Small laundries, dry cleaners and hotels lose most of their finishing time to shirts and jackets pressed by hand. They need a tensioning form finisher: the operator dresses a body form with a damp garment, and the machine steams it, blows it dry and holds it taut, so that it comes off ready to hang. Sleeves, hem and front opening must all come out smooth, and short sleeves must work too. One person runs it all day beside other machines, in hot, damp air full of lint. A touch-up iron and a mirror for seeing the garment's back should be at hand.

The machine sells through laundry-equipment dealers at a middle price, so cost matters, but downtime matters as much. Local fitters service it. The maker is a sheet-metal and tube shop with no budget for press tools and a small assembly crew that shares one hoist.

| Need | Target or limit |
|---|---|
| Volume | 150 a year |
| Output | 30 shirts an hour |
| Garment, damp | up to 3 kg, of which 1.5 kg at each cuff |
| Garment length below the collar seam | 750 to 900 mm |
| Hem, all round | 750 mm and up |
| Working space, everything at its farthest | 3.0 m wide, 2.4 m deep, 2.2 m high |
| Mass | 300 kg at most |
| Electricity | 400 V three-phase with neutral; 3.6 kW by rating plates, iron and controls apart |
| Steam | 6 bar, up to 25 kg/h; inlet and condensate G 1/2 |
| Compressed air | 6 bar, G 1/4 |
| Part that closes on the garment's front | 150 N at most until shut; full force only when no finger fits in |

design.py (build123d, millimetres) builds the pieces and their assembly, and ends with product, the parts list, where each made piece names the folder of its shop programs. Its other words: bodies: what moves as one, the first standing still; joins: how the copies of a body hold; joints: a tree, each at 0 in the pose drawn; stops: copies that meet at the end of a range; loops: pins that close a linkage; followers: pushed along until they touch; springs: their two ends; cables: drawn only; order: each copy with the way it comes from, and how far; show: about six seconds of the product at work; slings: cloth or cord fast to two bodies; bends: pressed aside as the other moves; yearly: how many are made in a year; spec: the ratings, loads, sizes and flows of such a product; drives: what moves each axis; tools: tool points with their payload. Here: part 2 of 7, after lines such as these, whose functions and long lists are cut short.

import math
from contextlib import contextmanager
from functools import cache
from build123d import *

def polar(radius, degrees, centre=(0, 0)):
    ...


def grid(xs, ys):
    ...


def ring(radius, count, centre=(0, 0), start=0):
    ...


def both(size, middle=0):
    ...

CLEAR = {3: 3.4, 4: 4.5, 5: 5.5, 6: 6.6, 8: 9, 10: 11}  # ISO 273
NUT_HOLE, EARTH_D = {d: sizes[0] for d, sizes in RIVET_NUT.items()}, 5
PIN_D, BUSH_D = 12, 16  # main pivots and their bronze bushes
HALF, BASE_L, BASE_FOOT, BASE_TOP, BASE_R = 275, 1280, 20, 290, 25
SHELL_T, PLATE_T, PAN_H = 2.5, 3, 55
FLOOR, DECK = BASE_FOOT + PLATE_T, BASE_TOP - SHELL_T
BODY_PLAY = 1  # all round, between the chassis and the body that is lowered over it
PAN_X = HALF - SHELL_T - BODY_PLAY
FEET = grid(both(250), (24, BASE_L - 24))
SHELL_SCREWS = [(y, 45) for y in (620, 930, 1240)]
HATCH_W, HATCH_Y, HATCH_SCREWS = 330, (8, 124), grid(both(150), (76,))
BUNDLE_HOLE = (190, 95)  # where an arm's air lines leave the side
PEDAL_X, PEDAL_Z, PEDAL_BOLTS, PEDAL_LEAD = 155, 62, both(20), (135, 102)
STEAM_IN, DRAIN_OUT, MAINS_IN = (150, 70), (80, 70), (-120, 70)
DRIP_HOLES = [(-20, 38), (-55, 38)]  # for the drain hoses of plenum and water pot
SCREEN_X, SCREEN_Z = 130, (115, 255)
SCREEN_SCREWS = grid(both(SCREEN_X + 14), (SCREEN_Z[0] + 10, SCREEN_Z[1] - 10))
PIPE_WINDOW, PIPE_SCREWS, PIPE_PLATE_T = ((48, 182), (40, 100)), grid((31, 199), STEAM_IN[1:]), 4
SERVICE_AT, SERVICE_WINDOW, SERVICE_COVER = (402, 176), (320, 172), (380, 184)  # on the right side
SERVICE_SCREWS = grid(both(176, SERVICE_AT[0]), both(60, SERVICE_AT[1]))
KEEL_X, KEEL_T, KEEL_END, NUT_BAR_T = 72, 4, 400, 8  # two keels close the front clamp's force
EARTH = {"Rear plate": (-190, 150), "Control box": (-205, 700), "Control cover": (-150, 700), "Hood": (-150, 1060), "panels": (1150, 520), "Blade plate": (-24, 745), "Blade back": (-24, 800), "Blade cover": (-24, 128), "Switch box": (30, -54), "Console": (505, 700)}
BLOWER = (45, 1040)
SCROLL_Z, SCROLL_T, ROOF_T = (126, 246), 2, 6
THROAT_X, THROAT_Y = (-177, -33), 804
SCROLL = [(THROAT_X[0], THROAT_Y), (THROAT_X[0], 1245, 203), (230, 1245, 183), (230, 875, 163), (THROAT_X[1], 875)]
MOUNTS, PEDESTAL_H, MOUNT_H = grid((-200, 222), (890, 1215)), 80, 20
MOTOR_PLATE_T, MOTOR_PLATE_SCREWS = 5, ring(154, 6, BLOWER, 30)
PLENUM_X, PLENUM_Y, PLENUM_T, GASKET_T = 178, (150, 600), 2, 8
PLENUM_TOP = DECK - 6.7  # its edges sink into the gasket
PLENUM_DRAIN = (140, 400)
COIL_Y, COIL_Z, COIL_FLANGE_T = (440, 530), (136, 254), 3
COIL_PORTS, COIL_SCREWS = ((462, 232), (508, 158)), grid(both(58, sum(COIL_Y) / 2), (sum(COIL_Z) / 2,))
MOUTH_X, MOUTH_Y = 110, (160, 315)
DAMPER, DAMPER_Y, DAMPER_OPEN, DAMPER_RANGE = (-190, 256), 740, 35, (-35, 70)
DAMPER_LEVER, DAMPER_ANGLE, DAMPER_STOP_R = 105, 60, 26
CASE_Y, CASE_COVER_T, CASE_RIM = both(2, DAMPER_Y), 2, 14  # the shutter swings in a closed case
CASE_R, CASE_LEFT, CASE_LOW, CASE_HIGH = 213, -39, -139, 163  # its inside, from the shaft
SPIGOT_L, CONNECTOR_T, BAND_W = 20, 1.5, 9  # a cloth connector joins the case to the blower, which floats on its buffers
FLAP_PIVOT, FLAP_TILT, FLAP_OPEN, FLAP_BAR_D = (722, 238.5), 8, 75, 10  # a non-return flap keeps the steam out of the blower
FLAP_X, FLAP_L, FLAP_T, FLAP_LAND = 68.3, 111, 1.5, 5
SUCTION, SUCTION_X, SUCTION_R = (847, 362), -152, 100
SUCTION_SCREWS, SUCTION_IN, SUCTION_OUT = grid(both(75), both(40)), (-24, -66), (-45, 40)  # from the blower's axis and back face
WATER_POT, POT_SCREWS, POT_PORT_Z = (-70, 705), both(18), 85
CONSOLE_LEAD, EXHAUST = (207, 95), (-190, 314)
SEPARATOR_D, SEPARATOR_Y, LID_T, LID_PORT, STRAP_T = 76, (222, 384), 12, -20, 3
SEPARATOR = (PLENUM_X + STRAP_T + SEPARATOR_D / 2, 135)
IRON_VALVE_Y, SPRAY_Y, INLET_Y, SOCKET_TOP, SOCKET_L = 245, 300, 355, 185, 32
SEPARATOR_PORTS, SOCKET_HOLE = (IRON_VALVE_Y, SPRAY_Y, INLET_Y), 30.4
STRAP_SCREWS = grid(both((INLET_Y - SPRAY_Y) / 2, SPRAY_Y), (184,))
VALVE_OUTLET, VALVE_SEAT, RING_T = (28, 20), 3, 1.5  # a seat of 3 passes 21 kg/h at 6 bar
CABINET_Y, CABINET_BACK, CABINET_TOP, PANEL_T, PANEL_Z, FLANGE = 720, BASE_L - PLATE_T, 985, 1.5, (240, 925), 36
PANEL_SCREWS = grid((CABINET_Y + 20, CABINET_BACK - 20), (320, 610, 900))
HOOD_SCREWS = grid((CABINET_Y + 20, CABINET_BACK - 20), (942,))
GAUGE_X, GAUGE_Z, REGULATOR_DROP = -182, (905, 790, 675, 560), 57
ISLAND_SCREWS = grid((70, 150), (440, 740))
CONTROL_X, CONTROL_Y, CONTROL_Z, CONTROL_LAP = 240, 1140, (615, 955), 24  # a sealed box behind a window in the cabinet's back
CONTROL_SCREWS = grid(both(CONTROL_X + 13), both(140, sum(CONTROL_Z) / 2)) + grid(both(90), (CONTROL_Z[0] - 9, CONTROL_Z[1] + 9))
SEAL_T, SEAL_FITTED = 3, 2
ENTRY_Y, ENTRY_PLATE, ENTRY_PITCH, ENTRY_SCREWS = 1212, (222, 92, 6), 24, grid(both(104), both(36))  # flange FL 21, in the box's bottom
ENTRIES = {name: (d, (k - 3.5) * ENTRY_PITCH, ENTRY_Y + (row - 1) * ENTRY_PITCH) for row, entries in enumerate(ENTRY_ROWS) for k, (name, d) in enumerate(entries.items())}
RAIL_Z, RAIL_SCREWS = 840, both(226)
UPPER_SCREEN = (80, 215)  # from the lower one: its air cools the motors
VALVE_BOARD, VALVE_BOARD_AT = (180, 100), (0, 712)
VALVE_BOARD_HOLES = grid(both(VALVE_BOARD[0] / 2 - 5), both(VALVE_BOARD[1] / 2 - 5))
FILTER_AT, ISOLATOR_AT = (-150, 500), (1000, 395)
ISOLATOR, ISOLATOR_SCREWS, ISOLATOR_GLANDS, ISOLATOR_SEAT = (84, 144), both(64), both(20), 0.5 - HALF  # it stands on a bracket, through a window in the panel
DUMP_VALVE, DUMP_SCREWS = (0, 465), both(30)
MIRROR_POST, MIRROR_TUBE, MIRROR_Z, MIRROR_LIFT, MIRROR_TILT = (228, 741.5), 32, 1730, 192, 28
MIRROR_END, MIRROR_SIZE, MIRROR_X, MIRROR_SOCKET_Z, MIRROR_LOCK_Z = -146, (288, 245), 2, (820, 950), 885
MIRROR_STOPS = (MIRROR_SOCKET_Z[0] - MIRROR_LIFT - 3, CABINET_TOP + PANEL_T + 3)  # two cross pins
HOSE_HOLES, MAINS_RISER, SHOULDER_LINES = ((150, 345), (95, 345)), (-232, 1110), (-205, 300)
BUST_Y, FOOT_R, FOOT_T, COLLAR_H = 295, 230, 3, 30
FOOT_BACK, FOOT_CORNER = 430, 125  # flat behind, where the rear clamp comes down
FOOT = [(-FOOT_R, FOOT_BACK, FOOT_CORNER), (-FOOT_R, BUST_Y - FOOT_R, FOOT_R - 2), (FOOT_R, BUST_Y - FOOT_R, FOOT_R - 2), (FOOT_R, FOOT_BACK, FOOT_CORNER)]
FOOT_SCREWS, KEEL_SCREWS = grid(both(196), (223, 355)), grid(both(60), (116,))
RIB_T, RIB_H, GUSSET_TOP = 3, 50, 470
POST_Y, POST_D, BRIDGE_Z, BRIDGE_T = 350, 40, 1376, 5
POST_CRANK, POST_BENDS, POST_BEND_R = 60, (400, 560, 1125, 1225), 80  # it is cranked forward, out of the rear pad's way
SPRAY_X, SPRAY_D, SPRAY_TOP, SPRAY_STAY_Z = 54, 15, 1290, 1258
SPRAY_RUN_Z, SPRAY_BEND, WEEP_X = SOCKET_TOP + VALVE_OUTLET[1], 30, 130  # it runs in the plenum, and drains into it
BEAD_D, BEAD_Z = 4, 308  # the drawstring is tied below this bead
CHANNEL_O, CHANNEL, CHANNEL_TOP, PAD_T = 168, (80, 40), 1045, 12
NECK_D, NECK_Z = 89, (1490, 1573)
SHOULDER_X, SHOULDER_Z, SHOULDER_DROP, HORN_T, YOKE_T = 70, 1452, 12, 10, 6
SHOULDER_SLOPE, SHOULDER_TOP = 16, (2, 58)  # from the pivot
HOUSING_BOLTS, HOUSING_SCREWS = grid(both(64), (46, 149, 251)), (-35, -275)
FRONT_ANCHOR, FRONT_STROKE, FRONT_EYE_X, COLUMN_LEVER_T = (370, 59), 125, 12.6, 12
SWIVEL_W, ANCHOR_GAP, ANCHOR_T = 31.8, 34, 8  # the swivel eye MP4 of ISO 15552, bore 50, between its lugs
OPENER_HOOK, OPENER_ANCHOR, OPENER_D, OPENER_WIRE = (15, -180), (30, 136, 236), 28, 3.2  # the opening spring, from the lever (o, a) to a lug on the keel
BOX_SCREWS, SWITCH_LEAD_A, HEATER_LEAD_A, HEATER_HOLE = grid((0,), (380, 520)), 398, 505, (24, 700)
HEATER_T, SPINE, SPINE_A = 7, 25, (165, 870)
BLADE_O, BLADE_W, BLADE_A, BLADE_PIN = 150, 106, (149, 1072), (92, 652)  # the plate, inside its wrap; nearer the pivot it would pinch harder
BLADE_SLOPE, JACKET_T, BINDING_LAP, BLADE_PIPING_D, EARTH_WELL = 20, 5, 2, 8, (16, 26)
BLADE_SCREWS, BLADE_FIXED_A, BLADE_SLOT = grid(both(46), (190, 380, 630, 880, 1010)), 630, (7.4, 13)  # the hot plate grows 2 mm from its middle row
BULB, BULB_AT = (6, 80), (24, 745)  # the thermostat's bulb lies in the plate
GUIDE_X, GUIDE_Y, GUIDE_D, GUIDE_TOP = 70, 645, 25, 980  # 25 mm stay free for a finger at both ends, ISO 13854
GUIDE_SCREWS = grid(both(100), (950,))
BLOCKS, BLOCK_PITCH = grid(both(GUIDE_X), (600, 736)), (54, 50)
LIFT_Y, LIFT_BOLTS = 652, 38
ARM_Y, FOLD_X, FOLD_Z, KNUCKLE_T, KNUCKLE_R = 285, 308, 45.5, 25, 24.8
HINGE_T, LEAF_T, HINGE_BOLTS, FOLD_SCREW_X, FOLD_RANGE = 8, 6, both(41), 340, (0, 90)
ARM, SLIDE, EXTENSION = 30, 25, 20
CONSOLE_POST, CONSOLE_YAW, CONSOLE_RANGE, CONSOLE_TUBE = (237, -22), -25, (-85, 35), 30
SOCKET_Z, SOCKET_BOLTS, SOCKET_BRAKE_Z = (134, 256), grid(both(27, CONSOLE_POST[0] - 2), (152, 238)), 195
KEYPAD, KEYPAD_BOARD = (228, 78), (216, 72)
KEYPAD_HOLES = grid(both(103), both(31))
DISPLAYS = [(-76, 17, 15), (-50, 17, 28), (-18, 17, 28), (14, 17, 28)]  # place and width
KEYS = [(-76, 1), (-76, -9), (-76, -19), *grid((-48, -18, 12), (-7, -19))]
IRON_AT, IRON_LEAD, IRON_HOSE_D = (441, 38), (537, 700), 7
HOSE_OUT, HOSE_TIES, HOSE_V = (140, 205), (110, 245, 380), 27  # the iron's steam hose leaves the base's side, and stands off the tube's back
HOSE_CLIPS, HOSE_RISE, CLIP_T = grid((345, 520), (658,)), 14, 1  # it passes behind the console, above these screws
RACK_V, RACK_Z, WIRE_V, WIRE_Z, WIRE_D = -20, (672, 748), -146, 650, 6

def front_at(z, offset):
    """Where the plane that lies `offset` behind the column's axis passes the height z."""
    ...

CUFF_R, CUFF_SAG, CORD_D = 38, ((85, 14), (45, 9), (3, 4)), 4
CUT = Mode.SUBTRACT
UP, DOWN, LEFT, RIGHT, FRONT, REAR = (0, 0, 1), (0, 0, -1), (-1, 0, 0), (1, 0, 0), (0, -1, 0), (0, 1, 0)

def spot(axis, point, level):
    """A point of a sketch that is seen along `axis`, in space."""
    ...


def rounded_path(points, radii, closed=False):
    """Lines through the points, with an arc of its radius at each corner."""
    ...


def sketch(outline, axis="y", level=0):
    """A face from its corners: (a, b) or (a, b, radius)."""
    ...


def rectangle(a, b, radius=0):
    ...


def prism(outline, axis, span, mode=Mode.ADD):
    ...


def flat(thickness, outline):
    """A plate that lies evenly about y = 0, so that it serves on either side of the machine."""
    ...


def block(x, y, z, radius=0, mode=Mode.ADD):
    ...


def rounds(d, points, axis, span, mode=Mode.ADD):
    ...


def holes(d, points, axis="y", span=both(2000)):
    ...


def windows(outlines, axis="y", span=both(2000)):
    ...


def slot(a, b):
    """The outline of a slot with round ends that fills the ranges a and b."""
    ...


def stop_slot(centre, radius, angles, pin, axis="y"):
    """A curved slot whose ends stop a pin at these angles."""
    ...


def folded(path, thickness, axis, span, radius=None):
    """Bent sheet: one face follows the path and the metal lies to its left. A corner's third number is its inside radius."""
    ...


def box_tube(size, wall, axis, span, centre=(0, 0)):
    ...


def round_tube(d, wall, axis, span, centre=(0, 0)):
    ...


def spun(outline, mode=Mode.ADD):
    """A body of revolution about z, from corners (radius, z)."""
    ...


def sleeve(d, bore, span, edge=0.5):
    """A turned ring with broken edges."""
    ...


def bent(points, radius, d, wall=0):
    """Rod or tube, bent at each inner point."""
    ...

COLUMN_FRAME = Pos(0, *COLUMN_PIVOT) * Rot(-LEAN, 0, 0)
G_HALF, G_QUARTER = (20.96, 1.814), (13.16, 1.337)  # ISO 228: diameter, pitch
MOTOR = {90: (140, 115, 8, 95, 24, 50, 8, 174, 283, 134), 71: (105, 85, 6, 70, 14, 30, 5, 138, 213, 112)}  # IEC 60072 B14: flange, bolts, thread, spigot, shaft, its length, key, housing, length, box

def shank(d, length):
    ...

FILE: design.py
@cache
def make_entry_plate():
    length, width, thickness = ENTRY_PLATE
    with BuildPart() as plate:
        block(both(length / 2), both(width / 2, ENTRY_Y), (-thickness, 0), 6)
        for d, x, y in ENTRIES.values():
            holes(d, [(x, y)], "z")
        holes(CLEAR[5], [(x, ENTRY_Y + y) for x, y in ENTRY_SCREWS], "z")
    return plate.part


@cache
def make_mounting_rail():
    with BuildPart() as rail:
        prism([(-17.5, 7.5), (-17.5, 6.5), (-13.5, 6.5), (-13.5, 0), (13.5, 0), (13.5, 6.5), (17.5, 6.5), (17.5, 7.5), (12.5, 7.5), (12.5, 1), (-12.5, 1), (-12.5, 7.5)], "x", both(RAIL_SCREWS[1] + 8))
        holes(CLEAR[5], grid(RAIL_SCREWS, (0,)), "z")
    return rail.part


@cache
def make_rail_device(width, height, depth):
    """Switchgear that clips on a rail to EN 60715."""
    with BuildPart() as device:
        prism([(-height / 2, 3), (height / 2, 3), (height / 2, 0.7 * depth), (22, 0.7 * depth), (22, depth), (-22, depth), (-22, 0.7 * depth), (-height / 2, 0.7 * depth)], "x", both(width / 2))
        windows([[(-17, 3), (17, 3), (17, 6.5), (17.5, 6.5), (17.5, 7.5), (-17.5, 7.5), (-17.5, 6.5), (-17, 6.5)]], "x")
    return device.part


@cache
def make_hem_sensor():
    with BuildPart() as sensor:
        spun([(0, -44), (7, -44), (7, -30), (9, -30), (9, 0), (11, 0), (11, 8), (0, 8)])
    return sensor.part


@cache
def make_front_switch():
    """Its face lies on z = 0."""
    with BuildPart() as switch:
        spun([(0, -32), (8, -32), (9, -31), (9, -0.5), (8.5, 0), (0, 0)])
    return switch.part


def blade_slots():
    """The middle row of screws locates the plate, and the others slide as it grows."""
    width, length = BLADE_SLOT
    holes(width, [p for p in BLADE_SCREWS if p[1] == BLADE_FIXED_A])
    windows([slot(both(width / 2, x), both(length / 2, a)) for x, a in BLADE_SCREWS if a != BLADE_FIXED_A])


def earth_well():
    """The way to the plate's own earth screw, with room for its lug."""
    (x, a), (width, length) = EARTH["Blade plate"], EARTH_WELL
    windows([slot(both(width / 2, x), (a - width / 2, a - width / 2 + length))])


@cache
def make_blade_heater():
    with BuildPart() as heater:
        flat(HEATER_T, rectangle(both(52), (BLADE_A[0] + 14, BLADE_A[0] + 884), 8))
        holes(20, [HEATER_HOLE], "y", (-HEATER_T, 0))  # terminals
        holes(8, [BULB_AT])
        earth_well()
        blade_slots()
    return heater.part


# ---------------------------------------------------------------- Controls and accessories


@cache
def make_thermostat():
    with BuildPart() as thermostat:
        block(both(21), both(18), (-30, 0), 3)
        rounds(6, [(0, 0)], "z", (0, 20))
        holes(4, grid(both(14), (0,)), "z", (-6, 0))
    return thermostat.part


@cache
def make_thermostat_knob():
    with BuildPart() as knob:
        spun([(3.02, 4.5), (24, 4.5), (24, 10), (22, 12), (21, 25, 3), (16, 25), (15, 24), (0, 24), (0, 20), (3.02, 20)])
        holes(5, [(0, 14)], "y", (-24, 0))
    return knob.part


@cache
def make_panel_switch(hole, head, height, depth):
    """A push button, with its thread behind the panel."""
    with BuildPart() as switch:
        spun([(0, -depth), (hole / 2 - 1, -depth), (hole / 2 - 1, -10), (hole / 2, -10), (hole / 2, 0), (head / 2, 0), (head / 2, 3), (0.3 * head, 5), (0.3 * head, height, 2), (0, height)])
    return switch.part


@cache
def make_joystick():
    with BuildPart() as stick:
        spun([(0, -32), (7, -32), (7, -10), (8, -10), (8, 0), (11, 0), (10, 7), (4, 14), (4, 28), (6.5, 40), (5.5, 60, 3), (0, 60)])
    return stick.part


@cache
def make_rocker_switch():
    with BuildPart() as switch:
        block(both(12.5), both(16.5), (0, 2.5), 1.5)
        block(both(11), both(15), (-22, 0))
        prism([(-12, 2.5), (12, 2.5), (12, 8), (0, 4.5), (-12, 4)], "x", both(9))
        prism([(-15.6, -1.5), (15.6, -1.5), (15, -8), (-15, -8)], "x", both(5))  # barbs
    return switch.part


@cache
def make_stop_button():
    with BuildPart() as button:
        spun([(0, -42), (10, -42), (10, -12), (11, -12), (11, 0), (15, 0), (15, 9), (11, 9), (11, 12), (16, 12), (15, 36, 4), (0, 37)])
    return button.part


@cache
def make_pedal_base():
    with BuildPart() as base:
        prism([(0, 14), (-2.5, 14), (-2.5, -30), (-140, -30), (-140, -40), (0, -40)], "x", both(31))
        prism(rectangle((-30, -14), (-30, -20)), "x", both(31))
        holes(CLEAR[6], grid(PEDAL_BOLTS, (0,)))
    return base.part


@cache
def make_pedal():
    with BuildPart() as pedal:
        prism([(-12, -30), (-12, -12, 4), (-148, -14, 4), (-148, -32)], "x", both(35))
        windows([rectangle((-143, -14), (-40, -20))], "x", both(31.5))
        windows([rectangle((-15, 0), (-40, -29.5))], "x", both(31.5))
    return pedal.part


@cache
def make_keypad():
    with BuildPart() as keypad:
        block(both(KEYPAD[0] / 2), both(KEYPAD[1] / 2), (0, 1.5), 4)
        extrude([sketch(rectangle(both(8, x), both(3.5, y), 1.5), "z", 1.5) for x, y in KEYS], 0.8, dir=UP)
        windows([rectangle(both(w / 2 + 0.3, x), both(7.3, y)) for x, y, w in DISPLAYS], "z")
        holes(CLEAR[3], KEYPAD_HOLES, "z")
    return keypad.part


@cache
def make_display(width):
    with BuildPart() as display:
        block(both(width / 2), both(7), (0, 13))
    return display.part


@cache
def make_mirror_glass():
    with BuildPart() as glass:
        block(both(MIRROR_SIZE[0] / 2 - 6), both(MIRROR_SIZE[1] / 2 - 6), (0, 3), 2)
    return glass.part


@cache
def make_edge_trim():
    y = MIRROR_SIZE[1] / 2
    with BuildPart() as trim:
        prism([(y, 4), (y + 2, 4), (y + 2, 13.5, 2), (y - PANEL_T - 2, 13.5, 2), (y - PANEL_T - 2, 4), (y - PANEL_T, 4), (y - PANEL_T, 11), (y, 11)], "x", both(MIRROR_SIZE[0] / 2))
    return trim.part


@cache
def make_iron_rest():
    with BuildPart() as rest:
        block(both(112), both(47), (0, 9), 6)
        with Locations((0, 0, 11.5)), GridLocations(17, 1, 13, 1):
            Box(6, 86, 5)
    return rest.part


def iron_plan(nose, heel, half, z):
    return sketch([(nose, 0, 5), (nose + 0.42 * (heel - nose), -half, 130 * half / 52), (heel, -half, 8), (heel, half, 8), (nose + 0.42 * (heel - nose), half, 130 * half / 52)], "z", z)


@cache
def make_iron_body():
    with BuildPart() as iron:
        extrude(iron_plan(-108, 96, 50, 0), 7, dir=UP)
        loft([iron_plan(-102, 84, 47, 7), iron_plan(-98, 82, 45, 24), iron_plan(-82, 78, 36, 38)], ruled=True)
    return iron.part


@cache
def make_iron_handle():
    with BuildPart() as handle:
        flat(34, [(-58, 38), (76, 38), (72, 70), (62, 122, 10), (10, 120, 60), (-44, 134, 16), (-78, 106, 8), (-58, 84, 14)])
        windows([[(-50, 54, 6), (18, 54, 12), (24, 98, 14), (-28, 104, 20), (-52, 86, 10)]])
        fillet([e for e in handle.edges() if abs(e.center().Y) > 16.9 and e.center().Z > 50 and e.length > 1 and e.bounding_box().min.Z > 50 and abs(e.center().X + 14) < 42 and e.center().Z < 106], 4)
        rounds(40, [(-14, 0)], "z", (38, 62))  # dial
        rounds(11, [(0, 112), (0, 99)], "x", (55, 100))  # the sleeves of lead and steam hose
    return handle.part


@cache
def make_hand_clamp():
    """It hangs by its hook on a wire that runs along x through the origin."""
    with BuildPart() as clamp:
        rows = ((-262, 17, 5), (-235, 24, 9), (-190, 33, 14), (-155, 31, 14), (-115, 20, 11), (-70, 17, 9), (-25, 17, 8), (12, 15, 6))
        loft([Face(Wire([Edge.make_ellipse(half, depth, Plane((0, -4 - depth, z)))])) for z, half, depth in rows])
        prism([(-9, -14), (-9, 9, 4), (6, 9, 4), (6, -14), (WIRE_D / 2 + 0.2, -14), (WIRE_D / 2 + 0.2, WIRE_D / 2), (-WIRE_D / 2 - 0.2, WIRE_D / 2), (-WIRE_D / 2 - 0.2, -14)], "x", both(6))
        prism(rectangle(both(12), (-200, -110), 4), "y", (-10, 2))
    return clamp.part


@cache
def make_hand_clamp_strap():
    with BuildPart() as strap:
        prism(slot(both(8), (-72, 2)), "y", (-23, -12))
        rounds(7, grid((0,), (-58, -22)), "y", (-24.5, -23))  # rivets
        add(make_hand_clamp(), mode=CUT)
    return strap.part


@cache
def make_hand_clamp_pad():
    with BuildPart() as pad:
        prism(rectangle(both(33, 2), (-205, -105), 8), "y", (2, 24))
    return pad.part


@cache
def make_vent_clamp():
    """It straddles the rack's bar, whose top edge runs along x through the origin."""
    with BuildPart() as clamp:
        prism([(-8, -70), (-8, 52, 3), (8, 52, 3), (8, -70), (1.7, -70), (1.7, 0), (-1.7, 0), (-1.7, -70)], "x", both(21))
        rounds(12, [(0, 55)], "x", both(12))
    return clamp.part


@cache
def make_vent_clamp_paddle():
    with BuildPart() as paddle:
        prism([(-13, 26, 8), (-22, -110, 100), (-20, -200, 18), (20, -200, 18), (22, -110, 100), (13, 26, 8)], "y", (-22, -8))
        fillet(paddle.faces().sort_by(Axis.Y)[0].edges(), 6)
        prism(slot(both(5.5), (-24, 18)), "y", (-23, -22))  # strap
        rounds(6, grid((0,), (-15, 9)), "y", (-24, -23))  # rivets
    return paddle.part


@cache
def make_lead_spring():
    with BuildPart() as spring:
        coils = [point for k in range(10) for point in ((10, 27 + 9 * k), (12, 29 + 9 * k), (12, 34 + 9 * k))]
        spun([*shank(8, 12), (6, 0), (6, 26), *coils, (10, 117), (2.5, 117), (2.5, 88), (0, 88)])
    return spring.part


@cache
def make_guide_block():
    with BuildPart() as housing:
        prism([(-38, 0), (38, 0), (38, 42), (22, 42), (14, 51.5), (-14, 51.5), (-22, 42), (-38, 42)], "z", both(33.5))
        holes(GUIDE_D + 0.02, [(0, 26)], "z")
        holes(8, grid(both(BLOCK_PITCH[0] / 2), both(BLOCK_PITCH[1] / 2)), "y", (0, 18))
    return housing.part


@cache
def make_guide_rod():
    with BuildPart() as rod:
        sleeve(GUIDE_D, 0, (BASE_TOP, GUIDE_TOP), 1)
        for span in ((BASE_TOP, BASE_TOP + 22), (GUIDE_TOP - 22, GUIDE_TOP)):
            holes(8, [(0, 0)], "z", span)
    return rod.part


@cache
def make_thumb_screw():
    with BuildPart() as screw:
        spun([*shank(5, 10), (5, 0), (5, 5), (10, 5), (10, 15, 2), (0, 15)])
    return screw.part


PLUNGER_D = 16  # thread, M
PLUNGER_L = 33  # body length, without the nose
PLUNGER_NOSE = 10  # ball diameter
PLUNGER_S = 3.5  # stroke; the nose stands out as far
PLUNGER_SLOT = 0  # screwdriver slot's width; 0 with a hexagon socket
PLUNGER_HEX = 8  # hexagon socket across flats; 0 with a slot
PLUNGER_DEEP = 6.4  # depth of the slot or socket


@cache
def make_plunger_body():
    r = PLUNGER_NOSE / 2
    lip = 0.12 * r
    mouth = math.sqrt(r * r - max(0, r - PLUNGER_S - lip) ** 2) + 0.02
    with BuildPart() as body:
        with Locations((0, 0, -PLUNGER_L / 2)):
            Cylinder(PLUNGER_D / 2, PLUNGER_L)
        chamfer(body.edges().filter_by(GeomType.CIRCLE), 0.08 * PLUNGER_D)
        with Locations((0, 0, -lip / 2)):
            Cylinder(mouth, lip, mode=Mode.SUBTRACT)  # rolled in, keeps the ball
        with Locations((0, 0, -lip - 0.3 * PLUNGER_L)):
            Cylinder(r + 0.05, 0.6 * PLUNGER_L, mode=Mode.SUBTRACT)  # room for the spring
        if PLUNGER_SLOT:
            with Locations((0, 0, PLUNGER_DEEP / 2 - PLUNGER_L)):
                Box(2 * PLUNGER_D, PLUNGER_SLOT, PLUNGER_DEEP, mode=Mode.SUBTRACT)
        else:
            with BuildSketch(Plane.XY.offset(-PLUNGER_L)):
                RegularPolygon(PLUNGER_HEX / 2, 6, major_radius=False)
            extrude(amount=PLUNGER_DEEP, mode=Mode.SUBTRACT)
    return body.part


@cache
def make_plunger_ball():
    with BuildPart() as ball:
        with Locations((0, 0, PLUNGER_S - PLUNGER_NOSE / 2)):
            Sphere(PLUNGER_NOSE / 2)
    return ball.part


@cache
def make_neck_drawstring():
    with BuildPart() as cord:
        Torus((NECK_D + CORD_D) / 2, CORD_D / 2)
    return cord.part


@cache
def make_skirt_drawstring():
    out = 2 + CORD_D / 2
    path = rounded_path([(x + math.copysign(out, x), y + math.copysign(out, y - BUST_Y), 0) for x, y, _ in FOOT], [r + out for _, _, r in FOOT], closed=True)
    with BuildPart() as cord:
        sweep(Face(Wire.make_circle(CORD_D / 2, Plane(path @ 0, z_dir=path % 0))), path)
    return cord.part


@cache
def make_cable_tie():
    with BuildPart() as tie:
        block(both(ARM / 2 + 1.2), both(ARM / 2 + 1.2), both(2.4), 4.2)
        windows([rectangle(both(ARM / 2), both(ARM / 2), 3)], "z")
    return tie.part


@cache
def make_hose_tie():
    """One loop goes round the console's tube and one round the hose, with a spacer between them."""
    with BuildPart() as tie:
        block(both(0.6), (0, HOSE_V), both(2.4))
        for d, centre in ((CONSOLE_TUBE, (0, 0)), (IRON_HOSE_D, (0, HOSE_V))):
            round_tube(d + 2.4, 1.2, "z", both(2.4), centre)
    return tie.part


CLIP_HOSE = (-HOSE_RISE, IRON_HOSE_D / 2 + 2 * CLIP_T)


@cache
def make_hose_clip():
    """A P-clip, from the face under its screw."""
    with BuildPart() as clip:
        block(both(6), (-HOSE_RISE, 6), (0, 2 * CLIP_T))
        round_tube(2 * CLIP_HOSE[1] - 1, 2 * CLIP_T - 0.5, "x", both(6), CLIP_HOSE)
        holes(CLEAR[5], [(0, 0)], "z")
    return clip.part


# ---------------------------------------------------------------- Base

END_PLATE = [(-HALF, BASE_FOOT), (HALF, BASE_FOOT), (HALF, BASE_TOP, BASE_R), (-HALF, BASE_TOP, BASE_R)]
HINGE_HOLES = [(ARM_Y + y, FOLD_Z) for y in HINGE_BOLTS]
THROAT = rectangle((THROAT_X[0] + SCROLL_T, THROAT_X[1] - SCROLL_T), SCROLL_Z)
SUCTION_FOOT_Y = front_at(BASE_TOP + FOOT_T, CHANNEL_O + CHANNEL[1] / 2)
FRONT_NUTS = [*SOCKET_BOLTS, *((x + side * PEDAL_X, PEDAL_Z) for x in PEDAL_BOLTS for side in (-1, 1))]
DAMPER_STOP = polar(DAMPER_STOP_R, 225, DAMPER)
CASE_SCREW_AT = (CASE_LEFT - CASE_RIM / 2, CASE_LOW - CASE_RIM / 2, CASE_R + CASE_RIM / 2)
CASE_SCREWS = [(DAMPER[0] + x, DAMPER[1] + z) for x, z in (*grid(CASE_SCREW_AT[:1], (-125, 0, 145)), *grid((30, 135), CASE_SCREW_AT[1:2]), *(polar(CASE_SCREW_AT[2], angle) for angle in (-20, 22, 62)))]


@cache
def make_floor_pan():
    x, rim, top = PAN_X, BASE_FOOT + PAN_H, BASE_TOP - BASE_R - 3
    with BuildPart() as pan:
        folded([(-x, top), (-x, BASE_FOOT), (x, BASE_FOOT), (x, top)], PLATE_T, "y", (PLATE_T, BASE_L - PLATE_T))
        windows([[(60, top + 5), (60, top), (160, rim, 10), (BASE_L, rim), (BASE_L, top + 5)]], "x")  # the high ends brace the front plate
        holes(CLEAR[10], FEET, "z")
        holes(CLEAR[6], grid(both(LIFT_BOLTS / 2), both(LIFT_BOLTS / 2, LIFT_Y)), "z")
        holes(CLEAR[6], [(WATER_POT[0] + x, WATER_POT[1]) for x in POT_SCREWS], "z")
        holes(NUT_HOLE[6], SHELL_SCREWS, "x")
        holes(CLEAR[8], HINGE_HOLES, "x")
    return pan.part


@cache
def make_foot_pad():
    with BuildPart() as pad:
        block(both(15), both(18), (0, 10), 3)
        holes(10, [(0, 0)], "z")
    return pad.part


@cache
def make_nut_bar():
    with BuildPart() as bar:
        prism(rectangle(both(55), both(12), 3), "x", both(NUT_BAR_T / 2))
        holes(8, grid(HINGE_BOLTS, (0,)), "x")
    return bar.part


@cache
def make_keel():
    wall, under, y = PLENUM_Y[0] - PLENUM_T, SCROLL_Z[0] - PLENUM_T, KEEL_SCREWS[0][1]
    with BuildPart() as keel:
        flat(KEEL_T, [(PLATE_T, FLOOR), (KEEL_END, FLOOR), (KEEL_END, 95, 10), (KEEL_END - 60, under), (wall, under), (wall, DECK - 20), (y + 16, DECK - 1), (y - 16, DECK - 1), (PLATE_T, DECK - 16)])
        holes(36, [FRONT_ANCHOR, (108, 158)])  # for the anchor's screw, and for the suction hose
    return keel.part


@cache
def make_backing_bar():
    x, heights = HOUSING_BOLTS[-1][0], [z for x, z in HOUSING_BOLTS if x > 0]
    with BuildPart() as bar:
        flat(NUT_BAR_T, rectangle(both(KEEL_X - x), (heights[0] - 14, heights[-1] + 14), 2))
        holes(6, grid((0,), heights))
    return bar.part


@cache
def make_keel_nut():
    with BuildPart() as nut:
        block(both(KEEL_X - KEEL_SCREWS[-1][0]), both(15), (-10, 0), 2)
        holes(8, [(0, 0)], "z")
    return nut.part


@cache
def make_floor_rib():
    """It takes an arm's moment from the hinge to the keel, and bridges the cables."""
    keel, rim, over = KEEL_X + KEEL_T, PAN_X - PLATE_T, FOLD_Z + 12.5
    with BuildPart() as rib:
        flat(KEEL_T, [(keel, 42), (124, 42, 8), (124, FLOOR), (rim - NUT_BAR_T, FLOOR), (rim - NUT_BAR_T, over), (rim, over), (rim, 74), (keel, 64)])
    return rib.part


@cache
def make_front_plate():
    with BuildPart() as plate:
        prism(END_PLATE, "y", (0, PLATE_T))
        windows([rectangle(both(38), (50, 265), 6)])  # for the column's lever and its spring
        holes(CLEAR[6], HOUSING_BOLTS)
        holes(NUT_HOLE[6], FRONT_NUTS)
        holes(14, [DAMPER, *grid(both(PEDAL_LEAD[0]), PEDAL_LEAD[1:])])
        holes(22, [CONSOLE_LEAD])
    return plate.part


@cache
def make_rear_plate():
    with BuildPart() as plate:
        prism(END_PLATE, "y", (BASE_L - PLATE_T, BASE_L))
        windows([rectangle(both(SCREEN_X), SCREEN_Z, 6), rectangle(*PIPE_WINDOW, 8)])
        holes(NUT_HOLE[5], SCREEN_SCREWS)
        holes(NUT_HOLE[6], PIPE_SCREWS)
        holes(20.4, [MAINS_IN])
        holes(22, DRIP_HOLES)
        holes(EARTH_D, [EARTH["Rear plate"]])
    return plate.part


@cache
def make_pipe_plate():
    """Strainer and trap come out with it."""
    with BuildPart() as plate:
        prism(rectangle((PIPE_SCREWS[0][0] - 11, PIPE_SCREWS[1][0] + 11), both(35, STEAM_IN[1]), 5), "y", (BASE_L, BASE_L + PIPE_PLATE_T))
        holes(SOCKET_HOLE, [STEAM_IN, DRAIN_OUT])
        holes(CLEAR[6], PIPE_SCREWS)
    return plate.part


@cache
def make_steam_socket():
    """ISO 228 G1/2, right through."""
    with BuildPart() as socket:
        sleeve(30, G_HALF[0], (0, SOCKET_L))
    return socket.part


@cache
def make_pedestal():
    with BuildPart() as pedestal:
        box_tube((40, PEDESTAL_H), 3, "y", both(20), (0, PEDESTAL_H / 2))
        holes(CLEAR[6], [(0, 0)], "z", (PEDESTAL_H - 3, PEDESTAL_H))
    return pedestal.part


@cache
def make_anchor_lug():
    y, z = FRONT_ANCHOR
    with BuildPart() as lug:
        flat(ANCHOR_T, [(y - 17, FLOOR), (y + 45, FLOOR), (y + 17, z + 17, 12), (y - 17, z + 17, 12)])
        holes(PIN_D, [FRONT_ANCHOR])
    return lug.part


@cache
def make_spring_lug():
    x, y, z = OPENER_ANCHOR
    with BuildPart() as lug:
        prism([(x - 12, y - 9, 8), (KEEL_X, y - 9), (KEEL_X, PLENUM_Y[0] - PLENUM_T), (x - 12, PLENUM_Y[0] - PLENUM_T)], "z", both(3, z))
        holes(8, [(x, y)], "z")
    return lug.part


@cache
def make_plenum():
    top, low = PLENUM_TOP, SCROLL_Z[0] - PLENUM_T
    with BuildPart() as plenum:
        folded([(-PLENUM_X, top), (-PLENUM_X, low), (PLENUM_X, low), (PLENUM_X, top)], PLENUM_T, "y", PLENUM_Y)
        windows([rectangle((COIL_Y[0] - 1, COIL_Y[1] + 1), (COIL_Z[0] - 1, COIL_Z[1] + 1), 2)], "x", (0, HALF))
        holes(NUT_HOLE[6], COIL_SCREWS + STRAP_SCREWS, "x", (0, HALF))
        holes(22, [(SPRAY_Y, SPRAY_RUN_Z)], "x", (0, HALF))
        holes(8, [PLENUM_DRAIN], "z")
    return plenum.part


@cache
def make_coil_rail():
    with BuildPart() as rail:
        block(both(PLENUM_X - 6), both(6), (SCROLL_Z[0], COIL_Z[0]))
    return rail.part


@cache
def make_coil_baffle():
    """It closes the plenum above the coil, and keeps the gasket off it."""
    with BuildPart() as baffle:
        flat(PLENUM_T, rectangle(both(PLENUM_X - PLENUM_T), (COIL_Z[1] + 1, PLENUM_TOP)))
    return baffle.part


@cache
def make_drain_spigot():
    with BuildPart() as spigot:
        round_tube(10, 1, "z", (-20, 0))
    return spigot.part


@cache
def make_plenum_front():
    with BuildPart() as wall:
        flat(PLENUM_T, rectangle(both(PLENUM_X), (FLOOR, PLENUM_TOP)))
        windows([rectangle(both(130), (0, SCROLL_Z[0] - PLENUM_T), 6)])
    return wall.part


@cache
def make_plenum_back():
    with BuildPart() as wall:
        flat(PLENUM_T, rectangle(both(PLENUM_X), (FLOOR, PLENUM_TOP)))
        windows([rectangle(both(130), (0, 100), 6), [(x + (x < -100), z, 2) for x, z, _ in THROAT]])
    return wall.part

@cache
def make_plenum_gasket():
    """Soft silicone, 20 Shore A, bonded to the deck with silicone adhesive."""
    with BuildPart() as gasket:
        block(both(PLENUM_X + 6), (PLENUM_Y[0] - 8, PLENUM_Y[1] + 8), (DECK - GASKET_T, DECK), 4)
        before, behind = both(7, sum(COIL_Y) / 2)  # this strip lies on the baffle
        windows([rectangle(both(PLENUM_X - 8), span, 3) for span in ((PLENUM_Y[0] + 6, before), (behind, PLENUM_Y[1] - 6))], "z")
    return gasket.part


def duct_tube(span, wall=2, grow=0):
    """The duct's section, or a skin that lies `grow` outside it."""
    for out, mode in ((grow, Mode.ADD), (grow - wall, CUT)):
        prism(rectangle((THROAT_X[0] - out, THROAT_X[1] + out), (SCROLL_Z[0] - 2 - out, SCROLL_Z[1] + 2 + out), 3 + out), "y", span, mode)


@cache
def make_duct():
    with BuildPart() as duct:
        duct_tube((PLENUM_Y[1] + PLENUM_T, CASE_Y[0] - PLATE_T))
        holes(7.3, [FLAP_PIVOT], "x")
    return duct.part


@cache
def make_flap_seat():
    """It leans in the duct, so that the flap lies on it by its weight."""
    face, tilt = FLAP_BAR_D / 2 + FLAP_T, math.radians(FLAP_TILT)
    low, high = ((z - FLAP_PIVOT[1] + y * math.sin(tilt)) / math.cos(tilt) for z, y in zip(SCROLL_Z, (face + 2, face)))
    half = (THROAT_X[1] - THROAT_X[0]) / 2 - 2
    with BuildPart() as seat:
        prism(rectangle(both(half), (low, high), 1.5), "y", (face, face + 2))
        windows([rectangle(both(half - FLAP_LAND), (low + FLAP_LAND, -FLAP_LAND), 3)])
    return seat.part


def shutter_case(grow, span, mode=Mode.ADD):
    """The room that the shutter sweeps, and `grow` more all round."""
    (x, z), lean = DAMPER, math.radians(DAMPER_RANGE[1] - DAMPER_RANGE[0] - 90)
    left, low, right = CASE_LEFT - grow, CASE_LOW - grow, 2 * CASE_R
    top = lambda u: z + (CASE_HIGH + grow) / math.cos(lean) + u * math.tan(lean)
    walls = sketch([(x + left, z + low, 4 + grow), (x + right, z + low), (x + right, top(right)), (x + left, top(left), 4 + grow)], "y", span[0])
    sweep_of = Face(Wire.make_circle(CASE_R + grow, Plane(spot("y", DAMPER, span[0]), z_dir=REAR)))
    extrude((walls & sweep_of).face(), span[1] - span[0], dir=REAR, mode=mode)


@cache
def make_duct_flange():
    """It stands on the floor, and is the front wall of the shutter's case."""
    span = (CASE_Y[0] - PLATE_T, CASE_Y[0])
    with BuildPart() as flange:
        prism([(-190, FLOOR), (-30, FLOOR), (-30, SCROLL_Z[0]), (-190, SCROLL_Z[0])], "y", span)
        shutter_case(CASE_RIM, span)
        windows([[(x, z, 2) for x, z, _ in THROAT]])
        holes(10.1, [DAMPER])
        holes(6, [DAMPER_STOP])
        holes(5, CASE_SCREWS)
    return flange.part


@cache
def make_separator():
    """Live steam enters behind the baffle. The valves take it dry from the top; the water goes on with the coil's steam, through the lid."""
    with BuildPart() as vessel:
        round_tube(SEPARATOR_D, 3, "y", SEPARATOR_Y)
        holes(SOCKET_HOLE, grid((0,), SEPARATOR_PORTS), "z", (0, SEPARATOR_D))
    return vessel.part


@cache
def make_separator_baffle():
    y = (SPRAY_Y + INLET_Y) / 2
    with BuildPart() as baffle:
        folded([(y, 25), (y, -6), (SEPARATOR_Y[1], -6)], 2, "x", both(22))
    return baffle.part


@cache
def make_separator_strap():
    z = STRAP_SCREWS[0][1]
    with BuildPart() as strap:
        prism(rectangle(both(10), (SEPARATOR[1] - 8, z + 10), 3), "x", (PLENUM_X, PLENUM_X + STRAP_T))
        holes(CLEAR[6], [(0, z)], "x")
    return strap.part


@cache
def make_separator_lid():
    with BuildPart() as lid:
        rounds(SEPARATOR_D - 2, [(0, 0)], "y", (0, LID_T))
        holes(G_HALF[0], [(0, LID_PORT)])
    return lid.part


@cache
def make_separator_bottom():
    with BuildPart() as end:
        rounds(SEPARATOR_D - 2, [(0, 0)], "y", (-LID_T, 0))
    return end.part


@cache
def make_base_shell():
    inside, front, rear = BASE_R - SHELL_T, PLATE_T + BODY_PLAY, BASE_L - PLATE_T - BODY_PLAY
    with BuildPart() as shell:
        folded([(HALF, BASE_FOOT), (HALF, BASE_TOP, inside), (-HALF, BASE_TOP, inside), (-HALF, BASE_FOOT)], SHELL_T, "y", (front, rear))
        windows([[(y, BASE_FOOT), (y + way * 3, BASE_FOOT), (y, BASE_FOOT + 15)] for y, way in ((front, 1), (rear, -1))], "x")  # lead-in between the end plates
        holes(CLEAR[6], SHELL_SCREWS, "x")
        holes(CLEAR[8], HINGE_HOLES, "x")
        holes(22, [BUNDLE_HOLE], "x")
        holes(14, [HOSE_OUT], "x", (0, HALF))
        left = DAMPER[0] + CASE_LEFT - CASE_RIM - 2
        under_cabinet = [(left, CABINET_Y + 10, 4), (240, CABINET_Y + 10, 4), (240, 1250, 8), (SUCTION_X - 1, 1250, 8), (SUCTION_X - 1, DAMPER_Y + 18, 4), (left, DAMPER_Y + 18, 4)]
        windows([under_cabinet, rectangle(both(MOUTH_X), MOUTH_Y, 12), rectangle(both(29), both(29, LIFT_Y), 6), rectangle(both(120), (18, 52), 8)], "z", (DECK - 1, BASE_TOP + 1))
        windows([rectangle(*(both(size / 2, middle) for size, middle in zip(SERVICE_WINDOW, SERVICE_AT)), 10)], "x", (0, HALF))
        holes(NUT_HOLE[5], SERVICE_SCREWS, "x", (0, HALF))
        holes(NUT_HOLE[5], HATCH_SCREWS, "z")
        holes(NUT_HOLE[6], FOOT_SCREWS, "z")
        holes(CLEAR[8], [*grid(both(GUIDE_X), (GUIDE_Y,)), *KEEL_SCREWS], "z")
        holes(34, [(0, SUCTION_FOOT_Y)], "z")
        holes(22, [MAINS_RISER], "z")
        holes(20, [SHOULDER_LINES], "z")
    return shell.part


@cache
def make_service_cover():
    """The steam coil draws out behind it; the steam valves and hose unions lie there too."""
    with BuildPart() as cover:
        prism(rectangle(*(both(size / 2, middle) for size, middle in zip(SERVICE_COVER, SERVICE_AT)), 8), "x", (HALF, HALF + PANEL_T))
        holes(CLEAR[5], SERVICE_SCREWS, "x")
    return cover.part


@cache
def make_hatch():
    with BuildPart() as hatch:
        block(both(HATCH_W / 2), HATCH_Y, (BASE_TOP, BASE_TOP + PANEL_T), 3)
        holes(2 * FOOT_R + 10, [(0, BUST_Y)], "z")
        holes(CLEAR[5], HATCH_SCREWS, "z")
    return hatch.part


# ---------------------------------------------------------------- Blower and damper


@cache
def make_scroll_floor():
    with BuildPart() as plate:
        prism([(THROAT_X[0] - 6, THROAT_Y), (THROAT_X[1] + 6, THROAT_Y), (THROAT_X[1] + 6, 868, 6), (240, 868, 10), (240, 1252, 10), (-218, 1252, 10), (-218, 868, 10), (THROAT_X[0] - 6, 840)], "z", (SCROLL_Z[0] - PLATE_T, SCROLL_Z[0]))
        holes(196, [BLOWER], "z")
        holes(CLEAR[6], MOUNTS, "z")
    return plate.part


@cache
def make_scroll_wall():
    with BuildPart() as wall:
        folded(SCROLL[::-1], SCROLL_T, "z", SCROLL_Z)
    return wall.part


@cache
def make_scroll_tongue():
    with BuildPart() as tongue:
        block((THROAT_X[1] - SCROLL_T, THROAT_X[1]), (THROAT_Y, SCROLL[-1][1] + SCROLL_T), SCROLL_Z)
    return tongue.part


@cache
def make_scroll_roof():
    with BuildPart() as roof:
        prism([*((*p[:2], p[2] + SCROLL_T) if len(p) > 2 else p for p in SCROLL), (THROAT_X[1], THROAT_Y)], "z", (SCROLL_Z[1], SCROLL_Z[1] + ROOF_T))
        holes(286, [BLOWER], "z")
        holes(6, MOTOR_PLATE_SCREWS, "z")
    return roof.part


@cache
def make_motor_plate():
    """IEC 90, B14."""
    _, bolts, _, spigot, *_ = MOTOR[90]
    with BuildPart() as plate:
        rounds(330, [BLOWER], "z", (0, MOTOR_PLATE_T))
        holes(spigot + 0.2, [BLOWER], "z")
        holes(CLEAR[8], ring(bolts / 2, 4, BLOWER, 45), "z")
        holes(CLEAR[6], MOTOR_PLATE_SCREWS, "z")
    return plate.part


@cache
def make_suction_plate():
    """The side-channel blower is lowered into its notch."""
    (y, z), notch = SUCTION, MOTOR[71][0] / 2 + 1
    with BuildPart() as plate:
        prism([(y - 87, BASE_TOP), (y + 90, BASE_TOP), (y + 90, z + 55, 10), (y - 87, z + 55, 10)], "x", (SUCTION_X - MOTOR_PLATE_T, SUCTION_X))
        windows([slot(both(notch, y), (z - notch, z + 200))], "x")
        holes(CLEAR[6], [(y + a, z + b) for a, b in SUCTION_SCREWS], "x")
    return plate.part


@cache
def make_shutter():
    """Drawn shut, about its shaft."""
    with BuildPart() as shutter:
        flat(2, [(-36, 36, 35), (-36, -26, 30), (8, -52), (8, -136, 5), (160, -136, 5), (160, -4, 5), (6, 36, 30)])
        holes(10.5, [(0, 0)])
        stop_slot((0, 0), DAMPER_STOP_R, (225 - DAMPER_OPEN - DAMPER_RANGE[1], 225), 6)
    return shutter.part


@cache
def make_shutter_hub():
    with BuildPart() as hub:
        sleeve(22, 10.05, (0, 14))
        holes(3, [(0, 7)], "x")
    return hub.part


@cache
def make_case_rim():
    with BuildPart() as rim:
        shutter_case(CASE_RIM, CASE_Y)
        shutter_case(0, CASE_Y, CUT)
        holes(CLEAR[5], CASE_SCREWS)
    return rim.part


SPIGOTS_Y = (CASE_Y[1] + CASE_COVER_T, THROAT_Y - SPIGOT_L)


@cache
def make_case_cover():
    with BuildPart() as cover:
        shutter_case(CASE_RIM, (CASE_Y[1], SPIGOTS_Y[0]))
        windows([[(x, z, 2) for x, z, _ in THROAT]])
        holes(30, [DAMPER])  # for the hub and its weld
        holes(6.4, [DAMPER_STOP])
        holes(CLEAR[5], CASE_SCREWS)
    return cover.part


@cache
def make_duct_spigot():
    with BuildPart() as spigot:
        duct_tube((0, SPIGOT_L))
    return spigot.part


@cache
def make_duct_connector():
    """It lies on both spigots, from the case's cover to the scroll's mouth; a band clip draws it tight on each."""
    with BuildPart() as connector:
        duct_tube((SPIGOTS_Y[0], THROAT_Y), CONNECTOR_T, CONNECTOR_T)
    return connector.part


@cache
def make_band_clip():
    x, z = sum(THROAT_X) / 2, SCROLL_Z[1] + 2 + CONNECTOR_T
    with BuildPart() as clip:
        duct_tube(both(BAND_W / 2), 0.7, CONNECTOR_T + 0.7)
        block(both(11, x + 50), both(6), (z + 0.3, z + 9), 2)  # its worm
    return clip.part


@cache
def make_flap():
    with BuildPart() as flap:
        prism(rectangle(both(FLAP_X), (-FLAP_L, 0), 1), "y", (FLAP_BAR_D / 2, FLAP_BAR_D / 2 + FLAP_T))
    return flap.part


@cache
def make_flap_bar():
    with BuildPart() as bar:
        rounds(FLAP_BAR_D, [(0, 0)], "z", both(FLAP_X))
        for span in ((-FLAP_X, 10 - FLAP_X), (FLAP_X - 10, FLAP_X)):
            holes(5, [(0, 0)], "z", span)
    return bar.part


DAMPER_SHAFT = [(0, DAMPER_Y + 17, 0), (0, -30, 0), (DAMPER_LEVER, -30, 0)]


@cache
def make_damper_shaft():
    with BuildPart() as shaft:
        bent(DAMPER_SHAFT, 15, 10)
        holes(3, [(DAMPER_Y + 8, 0)], "x")
    return shaft.part


# ---------------------------------------------------------------- Cabinet


def cabinet_wall(face, way):
    """A wall with a flange at each side, which points that way along y."""
    path = [(-HALF, face + way * FLANGE), (-HALF, face), (HALF, face), (HALF, face + way * FLANGE)]
    folded(path[::way], SHELL_T, "z", (BASE_TOP, CABINET_TOP))
    for side in (-1, 1):
        windows([[(side * x, z, r) for x, z, r in ((HALF + 5, 957, 0), (HALF - 8, 957, 2), (HALF - 8, CABINET_TOP, 18), (HALF - 60, CABINET_TOP, 0), (HALF - 60, 999, 0), (HALF + 5, 999, 0))]])
    holes(NUT_HOLE[5], PANEL_SCREWS + HOOD_SCREWS, "x")


@cache
def make_cabinet_front():
    with BuildPart() as wall:
        cabinet_wall(CABINET_Y, 1)
        holes(30.4, grid((GAUGE_X,), [z - drop for z in GAUGE_Z for drop in (0, REGULATOR_DROP)]))
        holes(CLEAR[5], ISLAND_SCREWS + [(DUMP_VALVE[0], DUMP_VALVE[1] + z) for z in DUMP_SCREWS])
        holes(NUT_HOLE[6], GUIDE_SCREWS)
        holes(CLEAR[8], [(MIRROR_POST[0], MIRROR_LOCK_Z)])
        holes(22, HOSE_HOLES)
    return wall.part


UPPER_SCREEN_SCREWS = [(x + UPPER_SCREEN[0], z + UPPER_SCREEN[1]) for x, z in SCREEN_SCREWS]
CONTROL_WINDOW = rectangle(both(CONTROL_X - 4), (CONTROL_Z[0] + 4, CONTROL_Z[1] - 4), 6)
CONTROL_COVER = rectangle(both(CONTROL_X + CONTROL_LAP), (CONTROL_Z[0] + 5 - CONTROL_LAP, CONTROL_Z[1] - 5 + CONTROL_LAP), 10)


@cache
def make_cabinet_back():
    with BuildPart() as wall:
        cabinet_wall(CABINET_BACK, -1)
        windows([CONTROL_WINDOW, rectangle(both(SCREEN_X, UPPER_SCREEN[0]), [z + UPPER_SCREEN[1] for z in SCREEN_Z], 6)])
        holes(NUT_HOLE[5], CONTROL_SCREWS + UPPER_SCREEN_SCREWS + grid(both(32, FILTER_AT[0]), FILTER_AT[1:]))
        holes(34, [EXHAUST])
        holes(22, [(FILTER_AT[0] + 75, FILTER_AT[1])])
    return wall.part


@cache
def make_control_box():
    """It keeps steam, lint and the blower's air off the switchgear and the valve board."""
    back, (low, high) = CABINET_BACK - SHELL_T, CONTROL_Z
    with BuildPart() as box:
        folded([(back, high), (CONTROL_Y, high), (CONTROL_Y, low), (back, low)], PANEL_T, "x", both(CONTROL_X - PANEL_T))
        holes(CLEAR[5], grid(RAIL_SCREWS, (RAIL_Z,)))
        holes(CLEAR[3], [(VALVE_BOARD_AT[0] + x, VALVE_BOARD_AT[1] + z) for x, z in VALVE_BOARD_HOLES])
        holes(EARTH_D, [EARTH["Control box"]])
        windows([rectangle(both(4 * ENTRY_PITCH), both(1.5 * ENTRY_PITCH, ENTRY_Y), 6)], "z", both(5, low))
        holes(CLEAR[5], [(x, ENTRY_Y + y) for x, y in ENTRY_SCREWS], "z", both(5, low))
    return box.part


@cache
def make_control_box_side():
    back, (low, high) = CABINET_BACK - SHELL_T, CONTROL_Z
    with BuildPart() as side:
        flat(PANEL_T, [(back, low), (back, high), (CONTROL_Y, high, 2 * PANEL_T), (CONTROL_Y, low, 2 * PANEL_T)])
    return side.part


@cache
def make_control_cover():
    with BuildPart() as cover:
        prism(CONTROL_COVER, "y", (0, PANEL_T))
        holes(CLEAR[5], CONTROL_SCREWS)
        holes(EARTH_D, [EARTH["Control cover"]])
    return cover.part


@cache
def make_control_seal():
    """Closed-cell EPDM sponge, self-adhesive."""
    with BuildPart() as seal:
        prism(CONTROL_COVER, "y", (-SEAL_T, 0))
        windows([CONTROL_WINDOW])
        holes(8, CONTROL_SCREWS)
    return seal.part


@cache
def make_isolator_bracket():
    """It stands on the deck, so that the left panel comes off without the mains cables."""
    (y, z), toe = ISOLATOR_AT, ISOLATOR_SEAT + 58
    near, far = both(ISOLATOR[0] / 2 + 13, y)
    with BuildPart() as bracket:
        folded([(toe, far), (ISOLATOR_SEAT, far), (ISOLATOR_SEAT, near), (toe, near)], SHELL_T, "z", (BASE_TOP, z + ISOLATOR[1] / 2 + 13))
        holes(CLEAR[5], [(y, z + step) for step in ISOLATOR_SCREWS], "x")
        holes(20.4, [(y, z + step) for step in ISOLATOR_GLANDS], "x")
    return bracket.part


@cache
def make_hood():
    low = PANEL_Z[1] + 2
    with BuildPart() as hood:
        folded([(-HALF, low), (-HALF, CABINET_TOP, BASE_R), (HALF, CABINET_TOP, BASE_R), (HALF, low)], PANEL_T, "y", (CABINET_Y - 14, BASE_L))
        holes(CLEAR[5], HOOD_SCREWS, "x")
        holes(MIRROR_TUBE + 1, [MIRROR_POST], "z")
        holes(EARTH_D, [EARTH["Hood"]], "z")
    return hood.part


def side_panel():
    flat(PANEL_T, rectangle((CABINET_Y, BASE_L), PANEL_Z, 4))
    holes(CLEAR[5], PANEL_SCREWS)
    holes(EARTH_D, [EARTH["panels"]])


@cache
def make_right_panel():
    with BuildPart() as panel:
        side_panel()
    return panel.part


@cache
def make_left_panel():
    with BuildPart() as panel:
        side_panel()
        holes(MOTOR[71][7] + 4, [SUCTION])
        windows([rectangle(*(both(size / 2 + 2, middle) for size, middle in zip(ISOLATOR, ISOLATOR_AT)), 6)])
    return panel.part


@cache
def make_mirror_socket():
    with BuildPart() as socket:
        round_tube(MIRROR_TUBE + 6, 2.5, "z", MIRROR_SOCKET_Z)
        holes(CLEAR[8], [(0, MIRROR_LOCK_Z)], "y", (-30, 0))
    return socket.part


MIRROR_PATH = [(*MIRROR_POST, MIRROR_STOPS[0] - 14), (*MIRROR_POST, MIRROR_Z), (MIRROR_END, MIRROR_POST[1], MIRROR_Z)]


@cache
def make_mirror_post():
    with BuildPart() as post:
        bent(MIRROR_PATH, 80, MIRROR_TUBE, 2)
        holes(6, grid(MIRROR_POST[:1], MIRROR_STOPS))
    return post.part


@cache
def make_mirror_tray():
    y = MIRROR_SIZE[1] / 2
    with BuildPart() as tray:
        folded([(-y, 11), (-y, 0), (y, 0), (y, 11)], PANEL_T, "x", both(MIRROR_SIZE[0] / 2))
    return tray.part


# ---------------------------------------------------------------- Bust frame


@cache
def make_bust_foot():
    with BuildPart() as foot:
        prism(FOOT, "z", (BASE_TOP, BASE_TOP + FOOT_T))
        windows([rectangle(both(MOUTH_X), MOUTH_Y, 12)], "z")
        holes(CLEAR[6], FOOT_SCREWS, "z")
        holes(CLEAR[8], KEEL_SCREWS, "z")
        holes(28, [(0, SUCTION_FOOT_Y)], "z")
        holes(14, [SHOULDER_LINES], "z")
    return foot.part


FOOT_TOP, RIB_Y = BASE_TOP + FOOT_T, POST_Y + POST_D / 2


@cache
def make_foot_rib():
    half = [(208, FOOT_TOP), (208, BASE_TOP + COLLAR_H - 14, 4), (150, BASE_TOP + COLLAR_H - 2), (60, FOOT_TOP + RIB_H)]
    with BuildPart() as rib:
        prism(half + [(-p[0], *p[1:]) for p in half[::-1]], "y", (RIB_Y, RIB_Y + RIB_T))
    return rib.part


@cache
def make_foot_gusset():
    """It holds the suction channel upright against the front clamp."""
    edge = lambda z, o: (front_at(z, CHANNEL_O + o), z)
    with BuildPart() as gusset:
        flat(RIB_T, [edge(FOOT_TOP, 6), (RIB_Y, FOOT_TOP), (RIB_Y, FOOT_TOP + RIB_H - 4), edge(GUSSET_TOP, CHANNEL[1]), edge(GUSSET_TOP, 6)])
    return gusset.part


@cache
def make_skirt_collar():
    """A strip that is rolled round the foot; its ends meet at the back."""
    with BuildPart() as collar:
        folded([(0.5, FOOT_BACK), *FOOT[::-1], (-0.5, FOOT_BACK)], 2, "z", (BASE_TOP, BASE_TOP + COLLAR_H))
    return collar.part


BEAD_OUT = 2 + BEAD_D / 2
BEAD_PATH = [(x, y, BEAD_Z) for x, y in ((-BEAD_D, FOOT_BACK + BEAD_OUT), *((x + math.copysign(BEAD_OUT, x), y + math.copysign(BEAD_OUT, y - BUST_Y)) for x, y, _ in FOOT), (BEAD_D, FOOT_BACK + BEAD_OUT))]
BEAD_RADII = [r + BEAD_OUT - (r > FOOT_CORNER) for _, _, r in FOOT]


@cache
def make_collar_bead():
    path = rounded_path(BEAD_PATH, [0, *BEAD_RADII, 0])
    with BuildPart() as bead:
        sweep(Face(Wire.make_circle(BEAD_D / 2, Plane(BEAD_PATH[0], z_dir=LEFT))), path)
    return bead.part


@cache
def make_suction_spigot():
    with BuildPart() as spigot:
        round_tube(32, 2, "z", (-35, 0))
    return spigot.part


@cache
def make_suction_channel():
    """It stands on the foot at the column's lean."""
    middle = CHANNEL_O + CHANNEL[1] / 2
    with BuildPart() as channel:
        box_tube(CHANNEL, 1.5, "z", (-140, CHANNEL_TOP), (0, middle))
        split(bisect_by=Plane(COLUMN_FRAME.inverse() * Pos(0, 0, BASE_TOP + FOOT_T)), keep=Keep.TOP)
        holes(10, grid(both(20), range(300, 1001, 70)), "y", (CHANNEL_O - 1, middle))
    return channel.part


@cache
def make_channel_cap():
    with BuildPart() as cap:
        block(both(CHANNEL[0] / 2), (CHANNEL_O, CHANNEL_O + CHANNEL[1]), (CHANNEL_TOP, CHANNEL_TOP + 2), 2)
    return cap.part


@cache
def make_post_pad():
    with BuildPart() as pad:
        prism(rectangle(both(55), (-75, CHANNEL_TOP + 15), 10), "y", (CHANNEL_O - PAD_T, CHANNEL_O))
    return pad.part


POST_PATH = [(0, POST_Y - POST_CRANK * cranked, z) for z, cranked in zip((FOOT_TOP, *POST_BENDS, BRIDGE_Z), (0, 0, 1, 1, 0, 0))]


@cache
def make_bust_post():
    with BuildPart() as post:
        bent(POST_PATH, POST_BEND_R, POST_D, 2)
    return post.part


@cache
def make_bridge():
    front = front_at(BRIDGE_Z + BRIDGE_T, CHANNEL_O + CHANNEL[1])
    with BuildPart() as bridge:
        prism([(-36, front), (36, front), (42, 270), (42, POST_Y + 24, 22), (-42, POST_Y + 24, 22), (-42, 270)], "z", (BRIDGE_Z, BRIDGE_Z + BRIDGE_T))
        holes(22.3, [(0, BUST_Y)], "z")
        holes(8, [(0, POST_Y)], "z")
    return bridge.part


@cache
def make_yoke():
    half = [(40, BRIDGE_Z + BRIDGE_T), (SHOULDER_X + 16, SHOULDER_Z - 14, 10), (SHOULDER_X + 16, SHOULDER_Z + 14, 10), (42, NECK_Z[0])]
    with BuildPart() as yoke:
        flat(YOKE_T, half + [(-p[0], *p[1:]) for p in half[::-1]])
        holes(6, [(SHOULDER_X, SHOULDER_Z)])
        holes(15, [(-SHOULDER_X, SHOULDER_Z), (0, SHOULDER_Z)])  # access to the other pivot and to the cross pin
    return yoke.part


@cache
def make_neck():
    with BuildPart() as neck:
        round_tube(NECK_D, 2, "z", NECK_Z)
    return neck.part


@cache
def make_neck_cap():
    with BuildPart() as cap:
        rounds(NECK_D - 1, [(0, 0)], "z", (0, 3))
    return cap.part


def horn_top(x):
    return (x, SHOULDER_TOP[1] - 2 / math.cos(math.radians(SHOULDER_SLOPE)) - (x - SHOULDER_TOP[0]) * math.tan(math.radians(SHOULDER_SLOPE)))


@cache
def make_shoulder_lever():
    with BuildPart() as lever:
        flat(HORN_T, [(-SHOULDER_X - 17, -15, 10), (20, -15, 10), (110, 10), horn_top(110), horn_top(30), (10, 15, 10), (-SHOULDER_X - 17, 15, 10)])
        holes(12, [(0, 0)])
        windows([slot((-SHOULDER_X - 8, -SHOULDER_X + 7), both(5.1))])
    return lever.part


@cache
def make_shoulder_horn():
    with BuildPart() as horn:
        folded([(47, -36), (47, 0, 25), (-47, 0, 25), (-47, -36)], 2, "x", (0, 138))
    return horn.part


SPRAY_PATH = [(x, SPRAY_Y, z) for x, z in ((SEPARATOR[0] + 14 - VALVE_OUTLET[0], SPRAY_RUN_Z), (SPRAY_X, SPRAY_RUN_Z), (SPRAY_X, SPRAY_TOP))]


@cache
def make_spray_pipe():
    with BuildPart() as pipe:
        bent(SPRAY_PATH, SPRAY_BEND, SPRAY_D, 1.5)
        holes(3, grid((SPRAY_Y,), range(740, SPRAY_TOP, 100)), "x", both(20, SPRAY_X))
        holes(2, [(WEEP_X, SPRAY_Y)], "z", (SPRAY_RUN_Z - SPRAY_D, SPRAY_RUN_Z))  # it empties the pipe after each shot
    return pipe.part


@cache
def make_spray_pipe_cap():
    with BuildPart() as cap:
        rounds(SPRAY_D, [(0, 0)], "z", (0, 2))
    return cap.part
